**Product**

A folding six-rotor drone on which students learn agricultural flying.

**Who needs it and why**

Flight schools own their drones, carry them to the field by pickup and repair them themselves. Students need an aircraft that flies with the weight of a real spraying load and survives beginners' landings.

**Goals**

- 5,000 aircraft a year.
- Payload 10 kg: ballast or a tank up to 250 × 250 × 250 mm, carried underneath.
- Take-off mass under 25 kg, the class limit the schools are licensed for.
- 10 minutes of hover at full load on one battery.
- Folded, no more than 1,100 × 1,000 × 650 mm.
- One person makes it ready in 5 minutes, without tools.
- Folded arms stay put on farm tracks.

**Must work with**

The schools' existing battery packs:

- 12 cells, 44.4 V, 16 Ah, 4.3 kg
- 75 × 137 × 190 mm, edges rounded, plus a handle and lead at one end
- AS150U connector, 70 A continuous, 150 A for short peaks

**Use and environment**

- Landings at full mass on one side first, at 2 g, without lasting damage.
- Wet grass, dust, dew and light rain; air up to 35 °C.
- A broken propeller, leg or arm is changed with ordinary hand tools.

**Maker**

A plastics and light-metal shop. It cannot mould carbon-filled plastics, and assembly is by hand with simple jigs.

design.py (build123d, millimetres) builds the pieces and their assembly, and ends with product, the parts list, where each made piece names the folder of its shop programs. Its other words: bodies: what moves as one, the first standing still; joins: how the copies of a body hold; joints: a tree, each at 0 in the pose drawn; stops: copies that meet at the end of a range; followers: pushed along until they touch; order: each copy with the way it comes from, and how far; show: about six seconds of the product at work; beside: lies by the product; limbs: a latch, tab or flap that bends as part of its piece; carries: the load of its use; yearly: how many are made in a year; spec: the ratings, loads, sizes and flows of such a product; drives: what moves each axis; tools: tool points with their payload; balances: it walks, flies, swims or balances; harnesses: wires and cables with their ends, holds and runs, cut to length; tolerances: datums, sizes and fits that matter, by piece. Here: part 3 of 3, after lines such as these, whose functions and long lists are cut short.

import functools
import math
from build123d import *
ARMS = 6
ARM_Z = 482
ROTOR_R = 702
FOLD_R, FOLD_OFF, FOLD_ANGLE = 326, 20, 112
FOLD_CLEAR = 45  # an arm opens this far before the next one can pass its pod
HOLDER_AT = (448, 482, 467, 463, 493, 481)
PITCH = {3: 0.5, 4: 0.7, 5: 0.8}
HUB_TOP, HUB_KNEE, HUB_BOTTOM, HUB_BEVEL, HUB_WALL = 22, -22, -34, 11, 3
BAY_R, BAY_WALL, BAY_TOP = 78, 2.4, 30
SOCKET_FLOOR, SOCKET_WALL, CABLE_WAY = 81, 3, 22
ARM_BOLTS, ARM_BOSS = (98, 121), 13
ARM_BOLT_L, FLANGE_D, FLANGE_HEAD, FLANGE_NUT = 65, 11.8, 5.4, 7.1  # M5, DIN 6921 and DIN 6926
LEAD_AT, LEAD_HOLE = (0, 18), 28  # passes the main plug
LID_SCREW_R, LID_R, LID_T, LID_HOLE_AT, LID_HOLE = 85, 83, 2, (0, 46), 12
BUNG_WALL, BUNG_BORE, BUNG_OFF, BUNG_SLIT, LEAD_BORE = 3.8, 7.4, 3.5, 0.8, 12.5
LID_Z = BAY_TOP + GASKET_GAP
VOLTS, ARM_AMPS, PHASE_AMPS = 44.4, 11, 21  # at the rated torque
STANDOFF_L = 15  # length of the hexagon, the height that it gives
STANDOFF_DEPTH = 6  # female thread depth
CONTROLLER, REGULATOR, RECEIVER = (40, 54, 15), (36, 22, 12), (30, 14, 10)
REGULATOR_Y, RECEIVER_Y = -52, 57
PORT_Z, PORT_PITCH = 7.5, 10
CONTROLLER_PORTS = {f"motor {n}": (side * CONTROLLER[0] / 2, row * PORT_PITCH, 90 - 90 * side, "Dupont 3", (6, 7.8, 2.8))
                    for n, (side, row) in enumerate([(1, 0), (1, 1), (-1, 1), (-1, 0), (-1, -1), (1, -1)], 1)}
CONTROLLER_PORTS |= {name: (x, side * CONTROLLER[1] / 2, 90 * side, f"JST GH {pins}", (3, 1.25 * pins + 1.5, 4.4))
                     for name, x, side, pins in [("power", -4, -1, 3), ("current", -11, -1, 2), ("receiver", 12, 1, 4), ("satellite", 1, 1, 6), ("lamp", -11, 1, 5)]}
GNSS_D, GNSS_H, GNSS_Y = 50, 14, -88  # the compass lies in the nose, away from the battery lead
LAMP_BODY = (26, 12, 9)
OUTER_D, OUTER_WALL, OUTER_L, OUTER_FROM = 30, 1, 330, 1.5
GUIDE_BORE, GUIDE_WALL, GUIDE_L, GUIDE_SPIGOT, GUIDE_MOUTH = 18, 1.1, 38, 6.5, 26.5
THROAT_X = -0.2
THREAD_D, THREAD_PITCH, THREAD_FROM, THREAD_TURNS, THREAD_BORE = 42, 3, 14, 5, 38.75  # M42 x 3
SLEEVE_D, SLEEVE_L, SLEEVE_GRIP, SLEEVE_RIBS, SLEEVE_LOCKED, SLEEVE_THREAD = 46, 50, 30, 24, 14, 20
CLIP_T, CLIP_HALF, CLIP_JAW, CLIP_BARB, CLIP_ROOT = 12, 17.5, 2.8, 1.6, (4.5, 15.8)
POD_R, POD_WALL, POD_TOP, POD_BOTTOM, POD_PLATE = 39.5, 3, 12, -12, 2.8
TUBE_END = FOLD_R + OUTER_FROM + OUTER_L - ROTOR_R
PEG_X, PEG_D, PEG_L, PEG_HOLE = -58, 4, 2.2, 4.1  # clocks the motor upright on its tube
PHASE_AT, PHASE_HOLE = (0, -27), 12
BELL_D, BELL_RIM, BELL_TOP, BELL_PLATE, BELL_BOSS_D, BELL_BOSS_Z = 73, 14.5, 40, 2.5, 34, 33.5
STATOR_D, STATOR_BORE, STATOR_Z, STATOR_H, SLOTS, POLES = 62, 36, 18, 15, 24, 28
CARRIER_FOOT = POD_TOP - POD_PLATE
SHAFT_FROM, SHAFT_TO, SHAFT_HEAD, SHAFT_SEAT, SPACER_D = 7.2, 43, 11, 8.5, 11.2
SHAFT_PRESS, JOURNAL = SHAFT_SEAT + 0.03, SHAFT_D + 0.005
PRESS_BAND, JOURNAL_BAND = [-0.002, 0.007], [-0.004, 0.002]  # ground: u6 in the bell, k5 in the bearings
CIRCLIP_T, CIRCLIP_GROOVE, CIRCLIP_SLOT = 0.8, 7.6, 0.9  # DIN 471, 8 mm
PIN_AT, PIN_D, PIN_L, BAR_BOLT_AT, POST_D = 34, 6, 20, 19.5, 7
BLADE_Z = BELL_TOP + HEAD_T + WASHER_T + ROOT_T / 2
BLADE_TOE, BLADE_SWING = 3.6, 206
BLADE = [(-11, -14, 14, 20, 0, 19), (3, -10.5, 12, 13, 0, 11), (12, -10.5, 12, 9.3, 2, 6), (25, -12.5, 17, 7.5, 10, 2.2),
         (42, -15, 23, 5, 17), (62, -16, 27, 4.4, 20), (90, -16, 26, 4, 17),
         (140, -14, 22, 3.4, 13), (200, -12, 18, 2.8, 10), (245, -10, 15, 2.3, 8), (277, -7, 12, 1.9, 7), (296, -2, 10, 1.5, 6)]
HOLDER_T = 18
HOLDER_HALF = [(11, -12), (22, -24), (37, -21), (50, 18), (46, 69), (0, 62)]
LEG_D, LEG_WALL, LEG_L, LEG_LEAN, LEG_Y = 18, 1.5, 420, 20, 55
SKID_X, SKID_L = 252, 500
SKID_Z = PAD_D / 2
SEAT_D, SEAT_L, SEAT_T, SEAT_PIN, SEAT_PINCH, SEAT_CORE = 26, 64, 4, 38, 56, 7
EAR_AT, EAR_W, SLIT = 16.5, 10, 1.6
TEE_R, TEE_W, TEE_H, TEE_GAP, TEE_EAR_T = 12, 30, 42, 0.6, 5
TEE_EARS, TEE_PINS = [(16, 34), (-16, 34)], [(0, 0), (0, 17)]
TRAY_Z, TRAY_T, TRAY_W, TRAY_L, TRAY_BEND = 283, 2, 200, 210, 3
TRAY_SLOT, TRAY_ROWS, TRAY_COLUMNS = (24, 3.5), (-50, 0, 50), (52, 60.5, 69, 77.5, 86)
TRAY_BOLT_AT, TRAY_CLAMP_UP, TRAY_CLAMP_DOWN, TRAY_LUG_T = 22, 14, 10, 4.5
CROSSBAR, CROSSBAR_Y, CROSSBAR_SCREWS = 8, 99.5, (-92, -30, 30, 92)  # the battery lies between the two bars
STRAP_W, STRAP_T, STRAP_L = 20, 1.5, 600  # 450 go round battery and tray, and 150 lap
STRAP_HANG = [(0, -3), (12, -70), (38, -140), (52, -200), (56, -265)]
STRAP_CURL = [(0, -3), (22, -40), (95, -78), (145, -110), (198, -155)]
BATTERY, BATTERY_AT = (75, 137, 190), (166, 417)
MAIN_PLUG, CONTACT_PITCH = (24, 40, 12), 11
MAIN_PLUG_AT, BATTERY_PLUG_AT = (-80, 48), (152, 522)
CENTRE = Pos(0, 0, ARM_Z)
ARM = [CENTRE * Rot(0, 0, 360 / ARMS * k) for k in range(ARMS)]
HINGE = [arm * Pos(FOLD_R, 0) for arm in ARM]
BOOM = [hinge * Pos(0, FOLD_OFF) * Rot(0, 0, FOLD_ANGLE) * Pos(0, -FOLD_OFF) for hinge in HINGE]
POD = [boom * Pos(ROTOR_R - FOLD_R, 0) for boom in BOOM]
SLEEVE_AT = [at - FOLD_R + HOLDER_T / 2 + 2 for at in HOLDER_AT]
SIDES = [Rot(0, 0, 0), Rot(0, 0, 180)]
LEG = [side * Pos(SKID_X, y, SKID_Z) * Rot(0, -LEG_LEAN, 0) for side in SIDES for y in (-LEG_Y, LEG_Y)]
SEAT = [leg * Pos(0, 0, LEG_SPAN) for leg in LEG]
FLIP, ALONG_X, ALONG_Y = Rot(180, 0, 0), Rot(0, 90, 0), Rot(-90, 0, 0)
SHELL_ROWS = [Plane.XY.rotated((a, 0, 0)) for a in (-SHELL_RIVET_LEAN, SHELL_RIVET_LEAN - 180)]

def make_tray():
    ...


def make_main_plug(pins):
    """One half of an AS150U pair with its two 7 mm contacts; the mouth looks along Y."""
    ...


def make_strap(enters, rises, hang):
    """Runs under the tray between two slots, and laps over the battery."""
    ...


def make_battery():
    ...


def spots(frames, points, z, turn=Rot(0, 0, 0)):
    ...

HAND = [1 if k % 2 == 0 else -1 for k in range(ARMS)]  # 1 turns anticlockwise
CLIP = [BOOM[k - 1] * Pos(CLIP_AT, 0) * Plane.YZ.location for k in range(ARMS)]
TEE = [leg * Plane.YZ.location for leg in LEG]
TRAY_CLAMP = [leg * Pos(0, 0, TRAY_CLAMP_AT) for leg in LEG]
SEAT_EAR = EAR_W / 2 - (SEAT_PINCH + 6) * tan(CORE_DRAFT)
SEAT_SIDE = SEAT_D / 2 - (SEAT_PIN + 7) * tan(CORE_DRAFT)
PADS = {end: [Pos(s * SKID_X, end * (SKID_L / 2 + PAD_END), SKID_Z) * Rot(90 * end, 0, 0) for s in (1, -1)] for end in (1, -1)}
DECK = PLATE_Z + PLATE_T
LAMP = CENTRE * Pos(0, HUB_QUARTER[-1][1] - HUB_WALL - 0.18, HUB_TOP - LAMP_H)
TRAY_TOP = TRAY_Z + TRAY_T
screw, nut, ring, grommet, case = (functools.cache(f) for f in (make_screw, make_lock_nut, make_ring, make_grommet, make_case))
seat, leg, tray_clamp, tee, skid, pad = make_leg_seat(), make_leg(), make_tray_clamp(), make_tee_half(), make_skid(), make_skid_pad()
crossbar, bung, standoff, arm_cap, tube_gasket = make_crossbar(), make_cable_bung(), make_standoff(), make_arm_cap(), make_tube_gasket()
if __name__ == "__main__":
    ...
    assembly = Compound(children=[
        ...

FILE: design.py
        *[at * Pos(0, SEAT_SIDE, -SEAT_PIN) * ALONG_Y * screw(3, 30) for at in SEAT],  # Leg bolt
        *[at * Pos(0, -SEAT_SIDE, -SEAT_PIN) * ALONG_Y * FLIP * nut(3) for at in SEAT],  # Leg nut
        *[at * Pos(-EAR_AT, SEAT_EAR, -SEAT_PINCH) * ALONG_Y * screw(4, 16) for at in SEAT],  # Collar bolt
        *[at * Pos(-EAR_AT, -SEAT_EAR, -SEAT_PINCH) * ALONG_Y * FLIP * nut(4) for at in SEAT],  # Collar nut
        *[at * leg for at in LEG],  # Leg
        *[at * tray_clamp for at in TRAY_CLAMP],  # Tray clamp
        *[at * Pos(EAR_AT, EAR_W / 2) * ALONG_Y * screw(4, 16) for at in TRAY_CLAMP],  # Collar bolt
        *[at * Pos(EAR_AT, -EAR_W / 2) * ALONG_Y * FLIP * nut(4) for at in TRAY_CLAMP],  # Collar nut
        *[at * Rot(0, a, 0) * tee for at in TEE for a in (0, 180)],  # Tee half
        *[at * screw(3, 16) for at in spots(TEE, TEE_EARS, TEE_EAR_T)],  # Tee screw
        *[at * screw(3, 30) for at in spots(TEE, TEE_PINS, TEE_R + 0.5)],  # Tee bolt
        *[at * nut(3) for t in TEE for at in spots([t], TEE_EARS, -TEE_EAR_T, FLIP) + spots([t], TEE_PINS, -TEE_R - 0.5, FLIP)],  # Tee nut
        *[side * Pos(SKID_X, 0, SKID_Z) * Rot(0, -LEG_LEAN, 0) * skid for side in SIDES],  # Skid
        *[at * pad for at in PADS[-1]],  # Red pad
        *[at * pad for at in PADS[1]],  # Black pad
        Pos(0, 0, TRAY_Z) * make_tray(),  # Tray-1
        *[at * screw(4, 14) for at in spots(TRAY_CLAMP, [(-TRAY_BOLT_AT, 0)], TRAY_T)],  # Tray bolt

        *[at * nut(4) for at in spots(TRAY_CLAMP, [(-TRAY_BOLT_AT, 0)], -TRAY_LUG_T, FLIP)],  # Tray nut
        *[Pos(0, s * CROSSBAR_Y, TRAY_TOP + CROSSBAR / 2) * crossbar for s in (1, -1)],  # Crossbar
        *[Pos(x, s * CROSSBAR_Y, TRAY_Z) * FLIP * screw(3, 10) for s in (1, -1) for x in CROSSBAR_SCREWS],  # Crossbar screw
        Pos(0, TRAY_ROWS[0], TRAY_TOP) * make_strap(-TRAY_COLUMNS[-2], TRAY_COLUMNS[-2], STRAP_HANG),  # Battery strap-1
        Pos(0, TRAY_ROWS[-1], TRAY_TOP) * make_strap(TRAY_COLUMNS[-2], -TRAY_COLUMNS[0], STRAP_CURL),  # Rear battery strap-1
        Pos(*MAIN_PLUG_AT, TRAY_TOP) * make_main_plug(True),  # Main plug-1
        Pos(*BATTERY_AT) * make_battery(),  # Battery-1
        Pos(*BATTERY_PLUG_AT, MAIN_PLUG[1] / 2) * ALONG_Y * Pos(0, 0, -MAIN_PLUG[2] / 2) * make_main_plug(False),  # Battery plug-1
    ])


# ---------------------------------------------------------------- Product
def point(frame, x=0, y=0, z=0):
    return [round(v, 3) for v in (frame * Pos(x, y, z)).position]


def way(frame, x=0, y=0, z=0):
    return [round(v, 6) for v in (frame * Pos(x, y, z)).position - frame.position]


def each(piece, k, count=1):
    """The copies of a piece that belong to arm or leg k."""
    return [f"{piece}-{k * count + i + 1}" for i in range(count)]


def one(piece, k):
    return f"{piece}-{k + 1}"


def put(copies, direction=None, travel=40):
    step = {"put": [copies] if isinstance(copies, str) else copies}
    return step | {"from": direction, "travel": travel} if direction else step


def made(folder, material, finish):
    return {"folder": folder, "material": material, "finish": finish}


def unit(name, material, finish, grams):
    return {"bought": name, "material": material, "finish": finish, "grams": grams}


def thread(male, d, pitch, start, end):
    return {"male": male, "d": d, "pitch": pitch, "from": start, "to": end}


STRAPS = ["Battery strap-1", "Rear battery strap-1"]
UP, DOWN = [0, 0, 1], [0, 0, -1]
NYLON, BLACK, ANODISED = "PA6-GF30", "#232427 plastic", "#1f2023 anodised"
MOTOR = "frameless brushless outrunner motor 6215, 24 slots, 28 poles, 180 KV, 44.4 V, 1.1 N m, 3 N m peak"
DOME_RIVET = unit("ISO 15983 dome-head stainless blind rivet 3.2 x 10, 1900 N in shear", "stainless steel", "stainless steel", 0.87) | {"set": True}
SPLIT_THREAD = {"threads": [thread(True, THREAD_D, THREAD_PITCH, [THREAD_FROM, 0, 0], [THREAD_FROM + THREAD_TURNS * THREAD_PITCH, 0, 0])]}
pieces = {
    "Hub": made("hub", NYLON, BLACK),
    "Canopy": made("canopy", "ASA", "#0653d6 plastic"),
    "Bay lid": made("bay_lid", "ABS", BLACK),
    "Bay gasket": made("bay_gasket", "foam", "black foam"),
    "Nose panel": made("nose_panel", "aluminium 5052-H32", ANODISED),
    "Avionics plate": made("avionics_plate", "aluminium 5052-H32", ANODISED),
    "Power board": made("power_board", "FR4", "black"),
    "Inner tube": made("inner_tube", "aluminium 6061-T6", ANODISED),
    "Tube gasket": made("tube_gasket", "foam", "black foam"),
    "Arm cap": made("arm_cap", NYLON, BLACK),
    "Collar": made("collar", "rubber EPDM", "black rubber"),
    "Cable bung": made("cable_bung", "rubber EPDM", "black rubber"),
    "Lead grommet": made("lead_grommet", "rubber EPDM", "black rubber"),
    "Lead guide": made("lead_guide", "PA6", BLACK),
    "Inner hinge": made("inner_hinge", NYLON, BLACK) | SPLIT_THREAD,
    "Outer hinge": made("outer_hinge", NYLON, BLACK) | SPLIT_THREAD,
    "Pivot bush": made("pivot_bush", "brass C360", "brass"),
    "Lock sleeve": made("lock_sleeve", NYLON, BLACK) | {"threads": [thread(False, THREAD_D, THREAD_PITCH, [0, 0, 0], [0, 0, THREAD_TURNS * THREAD_PITCH])]},
    "Stowage clip": made("stowage_clip", "PA6", BLACK),
    "Motor mount": made("motor_mount", "aluminium A380", "black paint"),
    "Clamp cap": made("clamp_cap", "aluminium A380", "black paint"),
    "Pod cover": made("pod_cover", "aluminium A380", "black paint"),
    "Pod gasket": made("pod_gasket", "foam", "black foam"),
    "Speed controller": made("speed_controller", "FR4", "green"),
    "Lens": made("lens", "PC", "clear"),
    "Guard": made("guard", NYLON, BLACK),
    "Stator carrier": made("stator_carrier", "aluminium 6061-T6", ANODISED),
    "Bell": made("bell", "aluminium 6061-T6", ANODISED),
    "Motor shaft": made("motor_shaft", "stainless steel 303", "stainless steel"),
    "Bearing spacer": made("bearing_spacer", "stainless steel 304", "stainless steel"),
    "Blade hub": made("blade_hub", "aluminium 6061-T6", ANODISED),
    "Clamp bar": made("clamp_bar", "aluminium 6061-T6", ANODISED),
    "Propeller blade CCW": made("blade_ccw", NYLON, "#4a4d55 plastic"),
    "Propeller blade CW": made("blade_cw", NYLON, "#4a4d55 plastic"),
    "Foam holder": made("foam_holder", "foam", "#2e2c2b foam"),
    "Leg seat": made("leg_seat", NYLON, BLACK),
    "Leg": made("leg", "aluminium 6061-T6", ANODISED),
    "Tray clamp": made("tray_clamp", NYLON, BLACK),
    "Tee half": made("tee_half", NYLON, BLACK),
    "Skid": made("skid", "aluminium 6061-T6", ANODISED),
    "Red pad": made("skid_pad", "rubber EPDM", "#f0243c rubber"),
    "Black pad": made("skid_pad", "rubber EPDM", "black rubber"),
    "Tray": made("tray", "aluminium 5052-H32", ANODISED),
    "Crossbar": made("crossbar", "aluminium 6061-T6", ANODISED),
    "Outer tube": unit("roll-wrapped 3K twill carbon tube 30 x 28 x 330, cut and jig-drilled to order", "carbon fibre", "#2b2b2e plastic", 47),
    "Stator": unit(MOTOR, "laminated silicon steel", "copper", 190),
    "Magnet rotor": unit(MOTOR, "steel ring with neodymium magnets", "nickel", 77),
    "Bearing outer ring": {"bought": "BEARING 698"},
    "Bearing inner ring": {"bought": "BEARING 698"},
    "Circlip": unit("shaft circlip DIN 471 8 x 0.8, groove 7.6 x 0.9", "spring steel", "blackened spring steel", 0.235) | {"flexible": True},
    "Blade pin": unit("hardened dowel pin 6 m6 x 20, stainless, ISO 8734", "hardened stainless steel", "stainless steel", 4.4),
    "Blade bush": unit("sintered bronze bush 6 x 10 x 10, ISO 2795", "sintered bronze", "bronze", 3.4),
    "Friction washer": unit("steel-backed PTFE thrust washer 6.2 x 16 x 0.75", "steel lined with bronze and PTFE", "blackened steel", 0.98),
    "Arm bolt": unit("hex flange bolt M5 x 65, stainless A2-70, DIN 6921", "stainless steel", "stainless steel", 13.1) | {"threads": [thread(True, 5, PITCH[5], [0, 0, 16 - ARM_BOLT_L], [0, 0, -ARM_BOLT_L])]},
    "Arm nut": unit("flange lock nut M5 with nylon insert, stainless, DIN 6926", "stainless steel", "stainless steel", 2.3) | {"threads": [thread(False, 5, PITCH[5], [0, 0, 0], [0, 0, FLANGE_NUT])]},
    "Compression limiter": unit("stainless compression limiter for M5, 7 x 5.2 x 53.8", "stainless steel", "stainless steel", 7.3),
    "Disc spring": unit("disc spring DIN 2093 C, 12.5 x 6.2 x 0.35, 151 N", "stainless spring steel", "stainless steel", 0.25) | {"flexible": True},
    "Rivet": DOME_RIVET,
    "Pod rivet": DOME_RIVET,
    "Flush rivet": unit("ISO 15984 countersunk stainless blind rivet 3.2 x 8, 1900 N in shear", "stainless steel", "blackened steel", 0.7) | {"set": True},
    "Hose plug": unit("rubber blanking plug for a 10 mm hole", "rubber", "black rubber", 0.8),
    "Lid grommet": unit("rubber grommet for a 12 mm hole, 12 x 8, 2 mm panel", "rubber", "black rubber", 0.95) | {"flexible": True},
    "Phase grommet": unit("rubber grommet for a 12 mm hole, 12 x 8, 3 mm panel", "rubber", "black rubber", 1.03) | {"flexible": True},
    "Pod grommet": unit("rubber grommet for a 12 mm hole, 12 x 8, 3 mm panel", "rubber", "black rubber", 1.03) | {"flexible": True},
    "Heat pad": unit("thermal pad 36 x 9 x 2, 5 W/mK", "silicone", "grey rubber", 2),
    "Standoff": unit("male-female hexagon standoff M3 x 15 + 6, 5.5 across flats, brass", "brass", "brass", 3.34)
    | {"threads": [thread(True, 3, 0.5, [0, 0, -0.75], [0, 0, -6]), thread(False, 3, 0.5, [0, 0, STANDOFF_L], [0, 0, STANDOFF_L - STANDOFF_DEPTH])]},
    "Flight controller": unit("multirotor flight controller 5 V 3 W with gyros, accelerometers, barometer and battery current input", "aluminium", "dark grey paint", 56),
    "Regulator": unit("power module 12S to 5 V 3 A, fused, with battery voltage sensing", "aluminium", "dark grey paint", 24),
    "Receiver": unit("2.4 GHz S.BUS radio receiver 5 V 0.3 W", "ABS", "black plastic", 8),
    "Satellite module": unit("GNSS and compass module 5 V 0.5 W", "ABS", "black plastic", 40),
    "Status lamp": unit("status LED module 5 V 0.5 W", "PC", "light grey plastic", 6),
    "Battery strap": unit(f"back-to-back hook-and-loop strap {STRAP_W} x {STRAP_L}", "fabric", "black fabric", 13) | {"flexible": True},
    "Rear battery strap": unit(f"back-to-back hook-and-loop strap {STRAP_W} x {STRAP_L}", "fabric", "black fabric", 13) | {"flexible": True},
    "Main plug": unit("AS150U anti-spark plug, 70 A, 150 A peak", "PA6", "#f2b705 plastic", 22),
    "Battery plug": unit("AS150U anti-spark socket, 70 A, 150 A peak", "PA6", "#f2b705 plastic", 22),
    "Battery": unit("lithium polymer battery pack 12S 44.4 V 16000 mAh with BMS protection and thermistor", "ABS", "black plastic", 4300),
    "Insert M3": {"bought": "INSERT M3x5"},
    "Insert M4": {"bought": "INSERT M4x8"},
}
pieces |= {name: {"bought": size, "finish": "stainless steel"} for size, names in {
    "ISO7380 M3x6": ["Nose screw", "Plate screw"], "ISO7380 M3x8": ["Lid screw", "Carrier screw"], "ISO7380 M3x10": ["Blade hub screw", "Crossbar screw"],
    "ISO7380 M3x14": ["Canopy screw"], "ISO7380 M3x16": ["Tee screw"], "ISO7380 M3x20": ["Cover screw"], "ISO7380 M3x25": ["Guard screw"],
    "ISO7380 M3x30": ["Leg bolt", "Tee bolt"], "ISO4762 M3x40": ["Clip bolt"], "ISO4762 M3x14": ["Pinch screw"],
    "ISO7380 M4x12": ["Seat screw"], "ISO7380 M4x14": ["Tray bolt"],
    "ISO7380 M4x16": ["Clamp bar screw", "Collar bolt"], "ISO7380 M5x55": ["Pivot bolt"],
    "ISO10511 M3": ["Clip nut", "Leg nut", "Tee nut"], "ISO10511 M4": ["Collar nut", "Tray nut"], "ISO7040 M5": ["Pivot nut"],
}.items() for name in names}

bodies, joints, stops, drives, limbs, followers = {"frame": ["Hub-1"]}, [], [], [], [], []
# Every nut has a nylon insert. Screws in metal threads are set with thread locker, which is not listed as a join
joins = [[copy, "Hub-1", "press"] for copy in each("Insert M3", 0, 18) + each("Insert M4", 0, 12)]  # melted in, and held by their knurls
joins += [[copy, "Avionics plate-1", "glue"] for copy in ("Flight controller-1", "Regulator-1", "Receiver-1")]  # on double-sided foam tape
joins += [["Satellite module-1", "Bay lid-1", "glue"], ["Status lamp-1", "Hub-1", "glue"], ["Main plug-1", "Tray-1", "rests"]]
joins += [[copy, "Tray-1", "tie"] for copy in STRAPS]  # woven through three slots
joins += [["Lead grommet-1", "Hub-1", "press"]]

order = [put("Hub-1"), put(each("Insert M3", 0, 16), UP, 60), put(each("Insert M3", 8, 2) + each("Insert M4", 0, 12), DOWN),
         put("Nose panel-1", DOWN), put(each("Nose screw", 0, 2), DOWN)]
for k, frame in enumerate(LEG):
    foot, fore, aft = way(frame, z=-1), way(frame, y=1), way(frame, y=-1)
    joins += [[one(piece, k), one("Leg", k), "clamp"] for piece in ("Leg seat", "Tray clamp")]
    order += [put(one("Leg seat", k), DOWN), put(each("Seat screw", k, 3), DOWN, 20), put(one("Leg", k), foot, 60),
              put([one("Leg bolt", k), one("Collar bolt", k)], fore, 35), put([one("Leg nut", k), one("Collar nut", k)], aft, 15),
              put(one("Tray clamp", k), foot, 330), put(one("Collar bolt", k + 4), fore, 25), put(one("Collar nut", k + 4), aft, 15)]
for side in range(2):
    legs = (2 * side, 2 * side + 1)
    out, back = way(LEG[legs[0]], x=1), way(LEG[legs[0]], x=-1)
    joins += [[one(pad_name, side), one("Skid", side), "press"] for pad_name in ("Red pad", "Black pad")]
    order += [put([each("Tee half", k, 2)[1] for k in legs], back), put(one("Skid", side), out), put([each("Tee half", k, 2)[0] for k in legs], out),
              put(each("Tee screw", side, 4) + each("Tee bolt", side, 4), out), put(each("Tee nut", side, 8), back),
              put(one("Red pad", side), [0, -1, 0], 70), put(one("Black pad", side), [0, 1, 0], 70)]
order += [{"group": "tray", "steps": [put("Tray-1"), put(each("Crossbar", 0, 2), UP), put(each("Crossbar screw", 0, 8), DOWN)]},
          {"put": ["@tray"], "path": [[0, 0, 1], [0, -220, 0]]}]
for k, frame in enumerate(LEG):
    order += [put(one("Tray bolt", k), way(frame, z=1), 20), put(one("Tray nut", k), way(frame, z=-1), 20)]

numbers = range(1, ARMS + 1)
holder_off = [at + HOLDER_T / 2 + BLADE[-1][0] - ROTOR_R + 2 for at in HOLDER_AT]
slid_off = {f"holder {n}.slide": holder_off[n - 1] for n in numbers}
HAND_SWING, HAND_REACH = -270, ARM_Z - max(HOLDER_HALF)[0] - 1  # the foam is slid off the blades, pulled straight up off the tube and set on the ground
laid_aside = slid_off | {f"holder {n}.turn": HAND_SWING for n in numbers}
unfolded = laid_aside | {f"fold {n}": FOLD_ANGLE for n in numbers}


def bared(k):
    return {name: value for name, value in laid_aside.items() if name.startswith(f"holder {k % ARMS + 1}.")}


def opened(k, angle):
    return bared(k) | {f"fold {k % ARMS + 1}": angle}


arm_steps, blade_steps = [], []
for k in range(ARMS):
    n, hinge, boom, pod = k + 1, HINGE[k], BOOM[k], POD[k]
    outward, inward = way(boom, x=1), way(boom, x=-1)
    straight = opened(k - 1, FOLD_CLEAR) | opened(k, FOLD_ANGLE)
    spread = opened(k - 2, FOLD_CLEAR) | opened(k - 1, FOLD_ANGLE) | opened(k, FOLD_ANGLE)
    blades = each("Propeller blade CCW" if HAND[k] > 0 else "Propeller blade CW", k // 2, 2)
    outer_rings, inner_rings, washers = each("Bearing outer ring", k, 2), each("Bearing inner ring", k, 2), each("Friction washer", k, 4)
    bodies[f"arm {n}"] = [copy for piece, count in {
        "Outer tube": 1, "Outer hinge": 1, "Pivot bush": 2, "Pivot bolt": 1, "Pivot nut": 1, "Motor mount": 1, "Pod cover": 1, "Pod gasket": 1,
        "Speed controller": 1, "Heat pad": 1, "Lens": 1, "Phase grommet": 1, "Pod grommet": 1, "Guard": 1, "Pinch screw": 4, "Guard screw": 2, "Cover screw": 2,
        "Flush rivet": 4, "Lead guide": 1, "Clamp cap": 1, "Pod rivet": 1,
        "Stator carrier": 1, "Carrier screw": 4, "Stator": 1, "Bearing outer ring": 2}.items() for copy in each(piece, k, count)]
    bodies[f"rotor {n}"] = [copy for piece, count in {
        "Bell": 1, "Magnet rotor": 1, "Motor shaft": 1, "Bearing spacer": 1, "Circlip": 1, "Bearing inner ring": 2, "Blade hub": 1, "Blade hub screw": 4, "Blade pin": 2,
        "Friction washer": 4, "Disc spring": 4, "Clamp bar": 1, "Clamp bar screw": 2}.items() for copy in each(piece, k, count)]
    bushes = each("Blade bush", k, 2)
    bodies |= {f"sleeve {n}": [one("Lock sleeve", k)], f"holder {n}": [one("Foam holder", k)],
               f"blade {n}a": [blades[0], bushes[0]], f"blade {n}b": [blades[1], bushes[1]]}
    joints += [
        # The clip holds the arm folded; straight, the lock sleeve holds it
        {"name": f"fold {n}", "type": "hinge", "on": "frame", "moves": f"arm {n}", "at": point(hinge, 0, FOLD_OFF), "axis": DOWN, "range": [0, FOLD_ANGLE],
         "after": opened(k - 1, FOLD_CLEAR) | bared(k), "holds_by": [one("Stowage clip", n % ARMS), one("Outer tube", k)]},
        {"name": f"holder {n}", "type": "turn-slide", "on": "frame", "moves": f"holder {n}", "at": point(boom, HOLDER_AT[k] - FOLD_R, -HAND_REACH),
         "axis": inward, "range": {"slide": [0, holder_off[k]], "turn": [HAND_SWING, 0]}, "after": {f"holder {n}.slide": holder_off[k]}, "loose": True},
        # Slides freely, then screws on for 15 mm until the self-locking cones touch. A quarter turn more is hand tight, and 4 mm are free for wear; the range ends at the touch
        {"name": f"lock {n}", "type": "turn-slide", "on": f"arm {n}", "moves": f"sleeve {n}", "at": point(boom, SLEEVE_AT[k]), "axis": inward,
         "range": {"slide": [0, SLEEVE_AT[k] - SLEEVE_LOCKED], "turn": [0, 360 * THREAD_TURNS]}, "after": straight},
        {"name": f"rotor {n}", "type": "hinge", "on": f"arm {n}", "moves": f"rotor {n}", "at": point(pod, z=STATOR_Z), "axis": [0, 0, HAND[k]], "after": spread},
        *[{"name": f"blade {n}{letter}", "type": "hinge", "on": f"rotor {n}", "moves": f"blade {n}{letter}", "at": point(pod, 0, s * PIN_AT, BLADE_Z),
           "axis": [0, 0, -s], "range": [0, BLADE_SWING], "after": spread, "holds_by": [washers[2 + i], blades[i]]} for i, letter, s in ((0, "a", 1), (1, "b", -1))]]
    for name, s in ((f"upper jaw {n}", 1), (f"lower jaw {n}", -1)):
        limbs += [{"name": name, "of": one("Stowage clip", k), "box": [[-20, min(0, 25 * s), -CLIP_T], [CLIP_ROOT[0], max(0, 25 * s), CLIP_T]],
                   "at": point(CLIP[k], CLIP_ROOT[0], CLIP_ROOT[1] * s), "axis": way(CLIP[k], z=-s), "range": [0, 8.2]}]
        followers += [{"joint": name, "between": [name, one("Outer tube", (k - 1) % ARMS)], "toward": -1}]
    stops += [{"joint": f"fold {n}", "at": FOLD_ANGLE, "between": [one("Outer tube", k), one("Inner hinge", k)]}]
    # A rotor lifts about 41 N at the rated torque (3500 rpm) and 113 N at the peak (5700 rpm); speed is the controller's limit for an unloaded rotor.
    drives += [{"joint": f"rotor {n}", "by": [one("Stator", k), one("Magnet rotor", k)], "rated": 1.1, "peak": 3, "speed": 6300 * 6, "brake": False}]
    joins += [[one("Cable bung", k), one("Inner hinge", k), "press"], [one("Collar", k), one("Inner tube", k), "press"], [one("Outer hinge", k), one("Outer tube", k), "glue"],
              [one("Motor mount", k), one("Outer tube", k), "clamp"], [one("Clamp cap", k), one("Outer tube", k), "clamp"],
              [one("Tube gasket", k), "Hub-1", "glue"], [one("Lead guide", k), one("Outer tube", k), "glue"], *[[*pair, "press"] for pair in zip(bushes, blades)],
              [one("Lens", k), one("Pod cover", k), "glue"], [one("Heat pad", k), one("Pod cover", k), "glue"],
              [one("Stator", k), one("Stator carrier", k), "glue"], [one("Magnet rotor", k), one("Bell", k), "glue"], [one("Motor shaft", k), one("Bell", k), "press"],
              *[[copy, one("Stator carrier", k), "glue"] for copy in outer_rings], *[[copy, one("Motor shaft", k), "press"] for copy in inner_rings],
              *[[copy, one("Blade hub", k), "press"] for copy in each("Blade pin", k, 2)], *[[copy, one("Inner hinge", k), "press"] for copy in each("Hose plug", k, 2)]]
    order += [
        {"group": f"inner arm {n}", "steps": [
            put(one("Inner tube", k)), put(one("Inner hinge", k), way(hinge, x=1), 60),
            *[put(each("Rivet", 4 * k + i, 2), way(hinge * Rot(90 * i, 0, 0), z=1), 20) for i in range(4)],
            put(one("Hose plug", 2 * k), UP), put(one("Hose plug", 2 * k + 1), DOWN), put(one("Collar", k), way(hinge, x=-1), 90)]},
        put(one("Tube gasket", k), way(hinge, x=1), 80), put(f"@inner arm {n}", way(hinge, x=1), 80), put(one("Arm cap", k), DOWN),
        put(each("Compression limiter", k, 2), UP, 80), put(each("Arm bolt", k, 2), UP, 80), put(each("Arm nut", k, 2), DOWN, 15),
        put(one("Stowage clip", k), way(hinge, y=-1), 30), put(one("Clip bolt", k), UP, 50), put(one("Clip nut", k), DOWN, 15)]
    arm_steps += [
        {"group": f"stator {n}", "steps": [put(one("Stator carrier", k)), put(one("Stator", k), UP)]},
        # The shaft's head stands on the anvil while each bearing is pressed on by its inner ring; the outer rings slide into the carrier
        {"group": f"motor {n}", "steps": [
            put(one("Bell", k)), put(one("Motor shaft", k), UP), put([one("Magnet rotor", k), one("Bearing spacer", k)], DOWN),
            put([outer_rings[1], inner_rings[1]], DOWN), put(f"@stator {n}", DOWN), put([outer_rings[0], inner_rings[0]], DOWN), put(one("Circlip", k), DOWN)]},
        {"group": f"cover {n}", "steps": [put(one("Pod cover", k)), put([one("Lens", k), one("Heat pad", k)], UP), put(one("Pod gasket", k), UP)]},
        {"group": f"tube {n}", "steps": [
            put(one("Outer tube", k)), put(one("Outer hinge", k), way(boom, y=1)),
            *[put(each("Flush rivet", 2 * k + i, 2), way(boom * row.location, z=1), 20) for i, row in enumerate(SHELL_ROWS)],
            put(one("Lead guide", k), inward, 60), put(one("Lock sleeve", k), outward, 220)]},
        {"group": f"outer arm {n}", "steps": [
            put(one("Motor mount", k)), put(one("Phase grommet", k), UP), put(f"@motor {n}", UP), put(each("Carrier screw", k, 4), DOWN),
            put(one("Pod grommet", k), DOWN), {"put": [f"@tube {n}"], "path": [[0, 0, -PEG_L - 1], way(boom, -50)]},
            put(one("Clamp cap", k), DOWN), put(each("Pinch screw", k, 4), UP), put(one("Pod rivet", k), DOWN, 20),
            put(one("Speed controller", k), DOWN),  # its leads are soldered on while it is held clear of the mount
            put(f"@cover {n}", DOWN), put(each("Cover screw", k, 2), DOWN), put(one("Guard", k), DOWN, 70), put(each("Guard screw", k, 2), DOWN)]},
        {"put": [f"@outer arm {n}"], "path": [way(boom, 14, -8), way(boom, y=-28), [0, 0, 120]]},
        put(one("Pivot bush", 2 * k), UP, 15), put(one("Pivot bush", 2 * k + 1), DOWN, 15), put(one("Pivot bolt", k), UP, 70), put(one("Pivot nut", k), DOWN, 20),
        {"put": [one("Cable bung", k)], "path": [way(hinge, 8), way(hinge, 45), [0, 0, -60]]}]
    blade_steps += [
        {"group": f"head {n}", "steps": [put(one("Blade hub", k)), put(each("Blade pin", k, 2), UP)]},
        *[{"group": f"blade {n}{letter}", "steps": [put(blades[i]), put(bushes[i], UP)]} for i, letter in enumerate("ab")],
        put(f"@head {n}", UP), put(each("Blade hub screw", k, 4), UP), put(washers[:2], UP), put(f"@blade {n}a", UP), put(f"@blade {n}b", UP),
        put(washers[2:], UP), put(each("Disc spring", k, 4)[0::2], UP), put(each("Disc spring", k, 4)[1::2], UP),
        put(one("Clamp bar", k), UP), put(each("Clamp bar screw", k, 2), UP),
        {"put": [one("Foam holder", k)], "path": [way(boom, -holder_off[k]), [0, 0, 120]]}]

order += arm_steps + [
    put("Power board-1", UP, 60), put("Lead grommet-1", DOWN), put(each("Standoff", 0, 4), UP, 60), put("Avionics plate-1", UP), put(each("Plate screw", 0, 4), UP),
    put(["Flight controller-1", "Regulator-1", "Receiver-1"], UP), put("Status lamp-1", UP), put("Bay gasket-1", UP),
    {"group": "lid", "steps": [put("Bay lid-1"), put("Lid grommet-1", UP), put("Satellite module-1", UP)]},
    put("@lid", UP), put(each("Lid screw", 0, ARMS), UP), put("Canopy-1", UP, 60), put(each("Canopy screw", 0, ARMS), UP),
    {"put": STRAPS, "in_place": "threaded"}, put("Main plug-1", UP, 20)] + blade_steps + [put(["Battery-1", "Battery plug-1"], [0, 1, 0], 100)]

show = [
    {"move": slid_off, "seconds": 0.4},
    {"move": laid_aside, "seconds": 0.7},
    {"move": unfolded, "seconds": 1.5},
    {"move": {f"lock {n}.slide": SLEEVE_AT[n - 1] - SLEEVE_LOCKED - THREAD_TURNS * THREAD_PITCH for n in numbers}, "seconds": 0.5},
    {"move": {f"lock {n}.slide": SLEEVE_AT[n - 1] - SLEEVE_LOCKED for n in numbers} | {f"lock {n}.turn": 360 * THREAD_TURNS for n in numbers}, "seconds": 0.6},
    {"move": {f"blade {n}{letter}": 90 + BLADE_TOE for n in numbers for letter in "ab"}, "seconds": 0.8},
    {"move": {f"rotor {n}": 1440 for n in numbers}, "seconds": 2.5, "steady": True}]

# ---------------------------------------------------------------- Wiring
# 44.4 V, 66 A: battery, AS150U plug pair, main lead, power board. Pulling the plug cuts all drives; the radio disarms them.
#   Each arm, 11 A: XT60, arm harness, speed controller. Each motor, 21 A: three phase leads. The motors have no encoder and no brake.
#   Peaks of seconds: 48 A an arm and 57 A a phase. The plug pair bears 150 A, so the flight controller limits the sum to that.
#   Battery current: shunt and amplifier on the power board, 12.5 mV an ampere, current lead, flight controller, which also counts the charge used
#   and corrects the compass by it.
#   Avionics, 0.2 A behind a 2 A fuse: XT30, regulator.
# 5 V, 1 A: regulator, flight controller, and from there receiver, satellite module and status lamp, each by its own lead.
# Throttle: one pulse output of the flight controller for each speed controller, a twisted pair in the arm harness, and an opto-coupler,
#   so that no motor current returns by the signal ground.
# 12 V and 3.3 V: made on each speed controller for its gates and its logic.
def end(copy, by, frame, at, out, row, **words):
    return {"on": copy, "by": by, "at": point(frame, *at), "out": way(frame, *out), "row": way(frame, *row)} | words


def port(name):
    x, y, angle, plug, _ = CONTROLLER_PORTS[name]
    return end("Flight controller-1", plug, CENTRE * Pos(x, y, DECK + PORT_Z) * Rot(0, 0, angle), (0, 0, 0), (1, 0, 0), (0, 1, 0), keyed="labelled sleeve")


def led(frame, *points):
    return [point(frame, *p) for p in points]


def cores(start, finish, size, *nets):
    return [[net, f"{start}.{pin}", f"{finish}.{pin}", f"{size} {colour}", amps] for pin, (net, colour, amps) in enumerate(nets, 1)]


ON_LID = LID_Z + LID_T
POWER_TAIL, INNER_LEAD, OUTER_LEAD, CUFF, POD_TAIL, THROTTLE_TAILS, PHASE_LEAD = 26, 244, 348, 16, 21, (62, 88, 88), 70
PHASE_WAY = [(4, -21, 2), (13, -15, 4), (24, -14, 5), (31, -7, 5), (29, 0, 5)]  # the slack lies along the outer wall, away from the shaft
PHASES, PHASE_COLOURS = "UVW", ("blue", "yellow", "orange")
PHASE_ORDER = {1: PHASES, -1: "UWV"}  # two leads are crossed on the clockwise rotors
THROTTLE_WAYS = [[(55, 0, 8)], [(43, 20, 13), (34, 38, 10), (30, 50, 4)], [(43, -20, 13), (34, -38, 10), (30, -50, 4)]]
harnesses = []
for k in range(ARMS):
    n, pod, knee = k + 1, POD[k], HINGE[k] * Pos(0, FOLD_OFF) * Rot(0, 0, FOLD_ANGLE / 2)
    board = one("Speed controller", k)
    harnesses += [
        {"name": f"Arm {n}", "after": one("Pivot nut", k),
         "ends": {"power": {"board": "Power board-1", "ref": f"J{n}", "keyed": "all six carry the same supply", "after": "Power board-1"},
                  "throttle": port(f"motor {n}") | {"after": "Flight controller-1"},
                  "pod": {"board": board, "ref": "J1", "out": way(pod, x=-1), "after": board}},
         "holds": {"fork": {"at": point(ARM[k], SOCKET_FLOOR + 5, 4, -2), "along": way(ARM[k], x=1)},  # loose: the lead draws out of the tube with its plug
                   "bung": {"by": one("Cable bung", k), "at": point(HINGE[k], THROAT_X - BUNG_WALL / 2, BUNG_OFF), "along": way(ARM[k], x=1), "after": one("Cable bung", k)},
                   "cuff": {"at": point(pod, TUBE_END + 1 - CUFF), "along": way(pod, x=1), "body": f"arm {n}"},  # the braid ends, so that sealant closes round each wire
                   "seal": {"by": "glue", "on": one("Pod grommet", k), "at": point(pod, TUBE_END + 1), "along": way(pod, x=1), "after": board}},
         "runs": [["power", POWER_TAIL, "fork"],
                  {"via": ["throttle", THROTTLE_TAILS[k % 3], *led(CENTRE * SIDES[k in (2, 3, 4)], *THROTTLE_WAYS[k % 3]), "fork"], "cover": "twisted"},
                  {"via": ["fork", INNER_LEAD, *led(ARM[k], (ARM_BOLTS[0], 8.3, 0), (ARM_BOLTS[1], 8.3, 0), (170, 0, 6), (210, -6, 0), (250, 0, -6), (FOLD_R - 30, 2, 0)), "bung"], "cover": "braid"},
                  {"via": ["bung", OUTER_LEAD, point(knee, 0, -15), *led(BOOM[k], (8, 5, 0), (GUIDE_L, 0, 0), (OUTER_L - 40, 0, 0)), "cuff"], "cover": "braid"},
                  ["cuff", CUFF, "seal", POD_TAIL, "pod"]],
         "wires": [["VBAT", "power.2", "pod.2", "AWG14 silicone red", ARM_AMPS], ["GND", "power.1", "pod.3", "AWG14 silicone black", ARM_AMPS],
                   ["THROTTLE", "throttle.1", "pod.1", "AWG26 silicone white", 0.01], ["SGND", "throttle.3", "pod.4", "AWG26 silicone black", 0.01]]},
        {"name": f"Phases {n}", "after": each("Carrier screw", k, 4)[-1],
         "ends": {"motor": end(one("Stator", k), "lead", pod, (*PHASE_AT, STATOR_Z - 2.5), DOWN, (-1, 0, 0), pitch=3), "board": {"board": board, "ref": "J2"}},
         "holds": {"seal": {"by": "glue", "on": one("Phase grommet", k), "at": point(pod, *PHASE_AT, POD_TOP - 1), "along": DOWN}},
         "runs": [["motor", 4.5, "seal", PHASE_LEAD, *led(pod, *PHASE_WAY), "board"]],  # a service loop
         "wires": [[phase if pad == phase else f"{phase}>{pad}", f"motor.{pin}", f"board.{PHASES.index(pad) + 1}", f"AWG16 silicone {colour}", PHASE_AMPS]
                   for pin, (phase, pad, colour) in enumerate(zip(PHASES, PHASE_ORDER[HAND[k]], PHASE_COLOURS), 1)]}]

harnesses += [
    {"name": "Main lead", "after": "Power board-1",
     "ends": {"board": {"board": "Power board-1", "ref": "J7"},
              "plug": end("Main plug-1", "solder", Pos(*MAIN_PLUG_AT, TRAY_TOP), (0, -MAIN_PLUG[1] / 2, MAIN_PLUG[2] / 2 + 1), (0, -1, 0), (1, 0, 0), pitch=CONTACT_PITCH, after="Main plug-1")},
     "holds": {"seal": {"by": "glue", "on": "Lead grommet-1", "at": point(CENTRE, *LEAD_AT, HUB_BOTTOM), "along": DOWN, "after": "Lead grommet-1"}},
     "runs": [["board", 21.5, "seal"], {"via": ["seal", 255, [-14, 12, 420], [-56, -16, 385], [-82, -38, 335], [-80, -10, 296], "plug"], "cover": "braid"}],
     "wires": cores("board", "plug", "AWG8 silicone", ("PACK", "red", ARMS * ARM_AMPS), ("GND", "black", ARMS * ARM_AMPS))},
    {"name": "Battery lead",
     "ends": {"pack": end("Battery-1", "lead", Pos(*BATTERY_AT), (-BATTERY[0] / 4, BATTERY[1] / 2, BATTERY[2] - 12), (0, 1, 0), (1, 0, 0), pitch=8),
              "plug": end("Battery plug-1", "solder", Pos(*BATTERY_PLUG_AT), (0, 0, MAIN_PLUG[1]), UP, (1, 0, 0), pitch=CONTACT_PITCH)},
     "runs": [["pack", 165, [*BATTERY_PLUG_AT, 135], "plug"]],
     "wires": cores("pack", "plug", "AWG8 silicone", ("PACK", "red", ARMS * ARM_AMPS), ("GND", "black", ARMS * ARM_AMPS))},
    {"name": "Regulator input", "after": "Regulator-1",
     "ends": {"board": {"board": "Power board-1", "ref": "J8", "after": "Power board-1"},
              "unit": end("Regulator-1", "lead", CENTRE, (0, REGULATOR_Y - REGULATOR[1] / 2, DECK + 4), (0, -1, 0), (-1, 0, 0))},
     "runs": [["board", 36, point(CENTRE, 0, 6 - BAY_R, 1), "unit"]],
     "wires": cores("board", "unit", "AWG20 silicone", ("GND", "black", 0.2), ("VAUX", "red", 0.2))},
    {"name": "Regulator output", "after": "Regulator-1",
     "ends": {"unit": end("Regulator-1", "lead", CENTRE, (REGULATOR[0] / 2, REGULATOR_Y, DECK + PORT_Z), (1, 0, 0), (0, 1, 0)), "port": port("power")},
     "runs": [["unit", 55, *led(CENTRE, (28, -45, 14), (18, -37, 14), (4, -37, 14)), "port"]],
     "wires": cores("unit", "port", "AWG26 silicone", ("+5V", "red", 0.9), ("VSENSE", "white", 0.01), ("GND", "black", 0.9))},
    {"name": "Current lead", "after": "Flight controller-1",
     "ends": {"board": {"board": "Power board-1", "ref": "J9", "after": "Power board-1"}, "port": port("current")},
     "runs": [["board", 58, *led(CENTRE, (5, -18, 2), (-6, -30, 1), (-10, -35, 5), (-11, -37, 10)), "port"]],
     "wires": cores("board", "port", "AWG28 silicone", ("CURRENT", "white", 0.01), ("GND", "black", 0.01))},
    {"name": "Receiver lead", "after": "Receiver-1",
     "ends": {"unit": end("Receiver-1", "lead", CENTRE, (RECEIVER[0] / 2, RECEIVER_Y, DECK + 5), (1, 0, 0), (0, -1, 0)), "port": port("receiver")},
     "runs": [["unit", 40, *led(CENTRE, (24, 51, 12), (15, 41, 13)), "port"]],
     "wires": cores("unit", "port", "AWG28 silicone", ("+5V", "red", 0.1), ("SBUS", "white", 0.01), ("TELEMETRY", "yellow", 0.01), ("GND", "black", 0.1))},
    {"name": "Satellite lead", "after": "Bay gasket-1",
     "ends": {"unit": end("Satellite module-1", "lead", CENTRE, (0, GNSS_Y + GNSS_D / 2, ON_LID + 5), (0, 1, 0), (-1, 0, 0)), "port": port("satellite")},
     "holds": {"tape": {"by": "tape", "on": "Bay lid-1", "at": point(CENTRE, 0, -12, ON_LID + 1.6), "along": [0, 1, 0], "after": "@lid"}},
     "runs": [["unit", 52, "tape", 156, *led(CENTRE, (8, 24, 36), (30, 28, 36), (40, 44, 36), (28, 56, 38), (12, 50, 43),  # a loop that lets the lid be lifted
                                 (2, LID_HOLE_AT[1], ON_LID), (2, LID_HOLE_AT[1], 24)), "port"]],
     "wires": cores("unit", "port", "AWG28 silicone", ("+5V", "red", 0.1), ("TX", "white", 0.01), ("RX", "yellow", 0.01), ("SCL", "green", 0.01), ("SDA", "blue", 0.01), ("GND", "black", 0.1))},
    {"name": "Lamp lead", "after": "Bay gasket-1",
     "ends": {"unit": end("Status lamp-1", "lead", LAMP, (0, -LAMP_BODY[1], 0), (0, -1, 0), (-1, 0, 0)), "port": port("lamp")},
     "holds": {"tape": {"by": "tape", "on": "Bay lid-1", "at": point(CENTRE, -2, BAY_R - 2, ON_LID + 1.5), "along": [0, -1, 0], "after": "@lid"}},
     "runs": [["unit", 60, point(CENTRE, -1, 96, 32), "tape", 140,
               *led(CENTRE, (-12, 64, 36), (-34, 62, 36), (-42, 46, 36), (-30, 34, 38), (-12, 42, 43),
                    (-2, LID_HOLE_AT[1], ON_LID), (-4, LID_HOLE_AT[1], 24), (-11, 40, 15)), "port"]],
     "wires": cores("unit", "port", "AWG28 silicone", ("+5V", "red", 0.1), ("RED", "orange", 0.03), ("GREEN", "green", 0.03), ("BLUE", "blue", 0.03), ("GND", "black", 0.1))}]

product = {
    "name": "Folding six-rotor agricultural training drone",
    "yearly": 5000,
    "pieces": pieces, "bodies": bodies, "joins": joins, "joints": joints, "stops": stops, "limbs": limbs, "followers": followers,
    "drives": drives, "harnesses": harnesses, "order": order, "show": show,
    "tools": [{"on": "Tray-1", "at": [0, 0, TRAY_Z], "payload_kg": 10}],
    "carries": [{"on": ["Tray-1"], "newtons": 140}],  # battery and payload
    "tolerances": {"Motor shaft": {"features": [{"at": [JOURNAL / 2, 0, STATOR_Z], "size": JOURNAL_BAND, "ra": 0.4},
                                                {"at": [SHAFT_PRESS / 2, 0, BELL_TOP - BELL_PLATE], "size": PRESS_BAND, "ra": 0.4},
                                                {"at": [CIRCLIP_GROOVE / 2, 0, CARRIER_FOOT - CIRCLIP_SLOT / 2], "size": "h10", "ra": 1.6},
                                                {"at": [SHAFT_HEAD / 2, 0, (BELL_TOP + SHAFT_TO) / 2], "size": "h8", "ra": 1.6}]}},
    "balances": True,
    "beside": ["Battery-1", "Battery plug-1"],
    "spec": {"grams": 9200, "volts": VOLTS},
}
